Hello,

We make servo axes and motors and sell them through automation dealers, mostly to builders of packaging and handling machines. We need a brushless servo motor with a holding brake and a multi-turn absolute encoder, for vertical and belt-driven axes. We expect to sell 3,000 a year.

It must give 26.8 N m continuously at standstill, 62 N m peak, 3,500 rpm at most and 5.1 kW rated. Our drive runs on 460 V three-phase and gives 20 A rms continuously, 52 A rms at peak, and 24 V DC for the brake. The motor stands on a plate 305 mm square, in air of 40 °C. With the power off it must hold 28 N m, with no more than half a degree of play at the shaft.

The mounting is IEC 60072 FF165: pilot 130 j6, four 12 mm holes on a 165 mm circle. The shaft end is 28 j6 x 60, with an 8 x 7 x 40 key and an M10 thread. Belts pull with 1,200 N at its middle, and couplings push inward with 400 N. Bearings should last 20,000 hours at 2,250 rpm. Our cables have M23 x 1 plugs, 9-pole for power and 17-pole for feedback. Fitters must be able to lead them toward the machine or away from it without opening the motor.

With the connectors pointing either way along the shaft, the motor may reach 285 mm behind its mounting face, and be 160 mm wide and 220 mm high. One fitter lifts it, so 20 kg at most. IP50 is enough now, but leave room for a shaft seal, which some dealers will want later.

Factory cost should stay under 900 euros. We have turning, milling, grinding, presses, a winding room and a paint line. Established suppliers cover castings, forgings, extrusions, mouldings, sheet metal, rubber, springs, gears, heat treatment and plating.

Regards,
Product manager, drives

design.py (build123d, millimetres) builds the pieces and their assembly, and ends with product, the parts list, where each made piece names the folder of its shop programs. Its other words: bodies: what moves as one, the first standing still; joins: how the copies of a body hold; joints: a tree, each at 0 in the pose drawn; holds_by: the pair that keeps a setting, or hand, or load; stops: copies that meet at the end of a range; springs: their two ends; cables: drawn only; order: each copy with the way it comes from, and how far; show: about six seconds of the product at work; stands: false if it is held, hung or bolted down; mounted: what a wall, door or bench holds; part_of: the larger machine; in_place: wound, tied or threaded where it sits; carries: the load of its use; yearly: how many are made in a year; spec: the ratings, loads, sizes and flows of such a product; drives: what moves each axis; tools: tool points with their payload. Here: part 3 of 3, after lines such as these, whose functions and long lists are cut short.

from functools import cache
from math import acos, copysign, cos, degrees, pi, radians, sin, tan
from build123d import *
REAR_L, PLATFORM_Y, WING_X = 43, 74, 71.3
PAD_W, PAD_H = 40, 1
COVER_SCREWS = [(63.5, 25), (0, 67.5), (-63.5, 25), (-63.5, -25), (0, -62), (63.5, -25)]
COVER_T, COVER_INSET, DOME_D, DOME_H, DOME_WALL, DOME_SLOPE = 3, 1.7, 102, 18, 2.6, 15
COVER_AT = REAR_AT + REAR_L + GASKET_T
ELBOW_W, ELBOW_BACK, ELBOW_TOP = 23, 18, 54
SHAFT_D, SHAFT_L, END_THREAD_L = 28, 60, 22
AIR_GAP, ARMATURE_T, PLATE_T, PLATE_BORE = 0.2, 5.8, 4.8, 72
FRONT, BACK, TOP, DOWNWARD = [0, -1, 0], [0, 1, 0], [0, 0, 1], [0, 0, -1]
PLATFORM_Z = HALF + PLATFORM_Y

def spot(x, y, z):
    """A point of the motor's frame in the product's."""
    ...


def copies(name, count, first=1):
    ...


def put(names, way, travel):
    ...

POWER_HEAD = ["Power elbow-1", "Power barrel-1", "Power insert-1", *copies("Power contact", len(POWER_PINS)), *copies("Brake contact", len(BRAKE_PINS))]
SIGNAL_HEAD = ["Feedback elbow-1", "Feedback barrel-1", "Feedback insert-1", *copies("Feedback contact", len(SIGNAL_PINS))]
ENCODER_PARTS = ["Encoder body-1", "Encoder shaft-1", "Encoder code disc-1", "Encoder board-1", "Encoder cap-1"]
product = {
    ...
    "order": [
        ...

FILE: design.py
        {"group": "encoder", "steps": [
            {"put": ENCODER_PARTS}, put(["Encoder tether-1"], FRONT, 20), put(["Tether screw-1"], TOP, 10), put(["Tether screw-2"], DOWNWARD, 10)]},
        put(["@encoder"], BACK, 35),
        put(["Encoder screw-1"], BACK, 30), put(copies("Tether screw", 2, 3), BACK, 35),
        put(["Earth lug-1"], BACK, 25), put(["Earth washer-1"], BACK, 25), put(["Earth screw-1"], BACK, 30),
        {"group": "power connector", "steps": [{"put": ["Power base-1", *POWER_HEAD]}, put(["Base O-ring-1"], DOWNWARD, 5), put(["Barrel O-ring-1"], FRONT, 15)]},
        put(["@power connector"], TOP, 20),
        {"group": "feedback connector", "steps": [{"put": ["Feedback base-1", *SIGNAL_HEAD]}, put(["Base O-ring-2"], DOWNWARD, 5), put(["Barrel O-ring-2"], FRONT, 15)]},
        put(["@feedback connector"], TOP, 20),
        put(copies("Connector screw", 8), TOP, 15),
        put(["Phase plug-1", "Thermal plug-1", "Brake plug-1"], BACK, 30),
        {"put": ["Encoder plug-1"], "path": [[0, 0, 8], [0, 20, 0]]},
        put(["Cover gasket-1"], BACK, 10), put(["Rear cover-1"], BACK, 25), put(copies("Cover screw", len(COVER_SCREWS)), BACK, 20),
        put(["Output key-1"], TOP, 15), put(["Rating label-1"], [-1, 0, 0], 10),
        put(["Warning label-1"], [-1, 0, 0], 10), put(["Warning label-2"], [1, 0, 0], 10),
    ],
    "show": [{"move": {"brake release": AIR_GAP}, "seconds": 0.3}, {"move": {"shaft": 720}, "seconds": 2}, {"move": {"shaft": 450}, "seconds": 0.8},
             {"move": {"shaft": 0}, "seconds": 1.2}, {"move": {"brake release": 0}, "seconds": 0.3},
             {"move": {"power swivel": -120, "feedback swivel": 120}, "seconds": 0.9}, {"move": {"power swivel": 0, "feedback swivel": 0}, "seconds": 0.9}],
    "stands": False,
    "mounted": ["Front shield-1"],
    "part_of": "machine axis",
    "spec": {"grams": 19500, "size": [2 * (WING_X + PAD_H), SHAFT_L + COVER_AT + COVER_T + DOME_H, PLATFORM_Z + ELBOW_TOP],
             "volts": 460, "watts": 5100, "ip": 50,  # this version has no shaft seal
             "mates": [["Front shield-1", "PCD 165"], ["Shaft-1", "M10"], ["Power barrel-1", "M23x1"], ["Feedback barrel-1", "M23x1"]],
             "loads": [{"on": "Shaft-1", "newtons": 1200, "way": [0, 0, -1], "at": spot(0, 0, -SHAFT_L / 2)},
                       {"on": "Shaft-1", "newtons": 400, "way": BACK, "at": spot(0, 0, -SHAFT_L)}]},
}
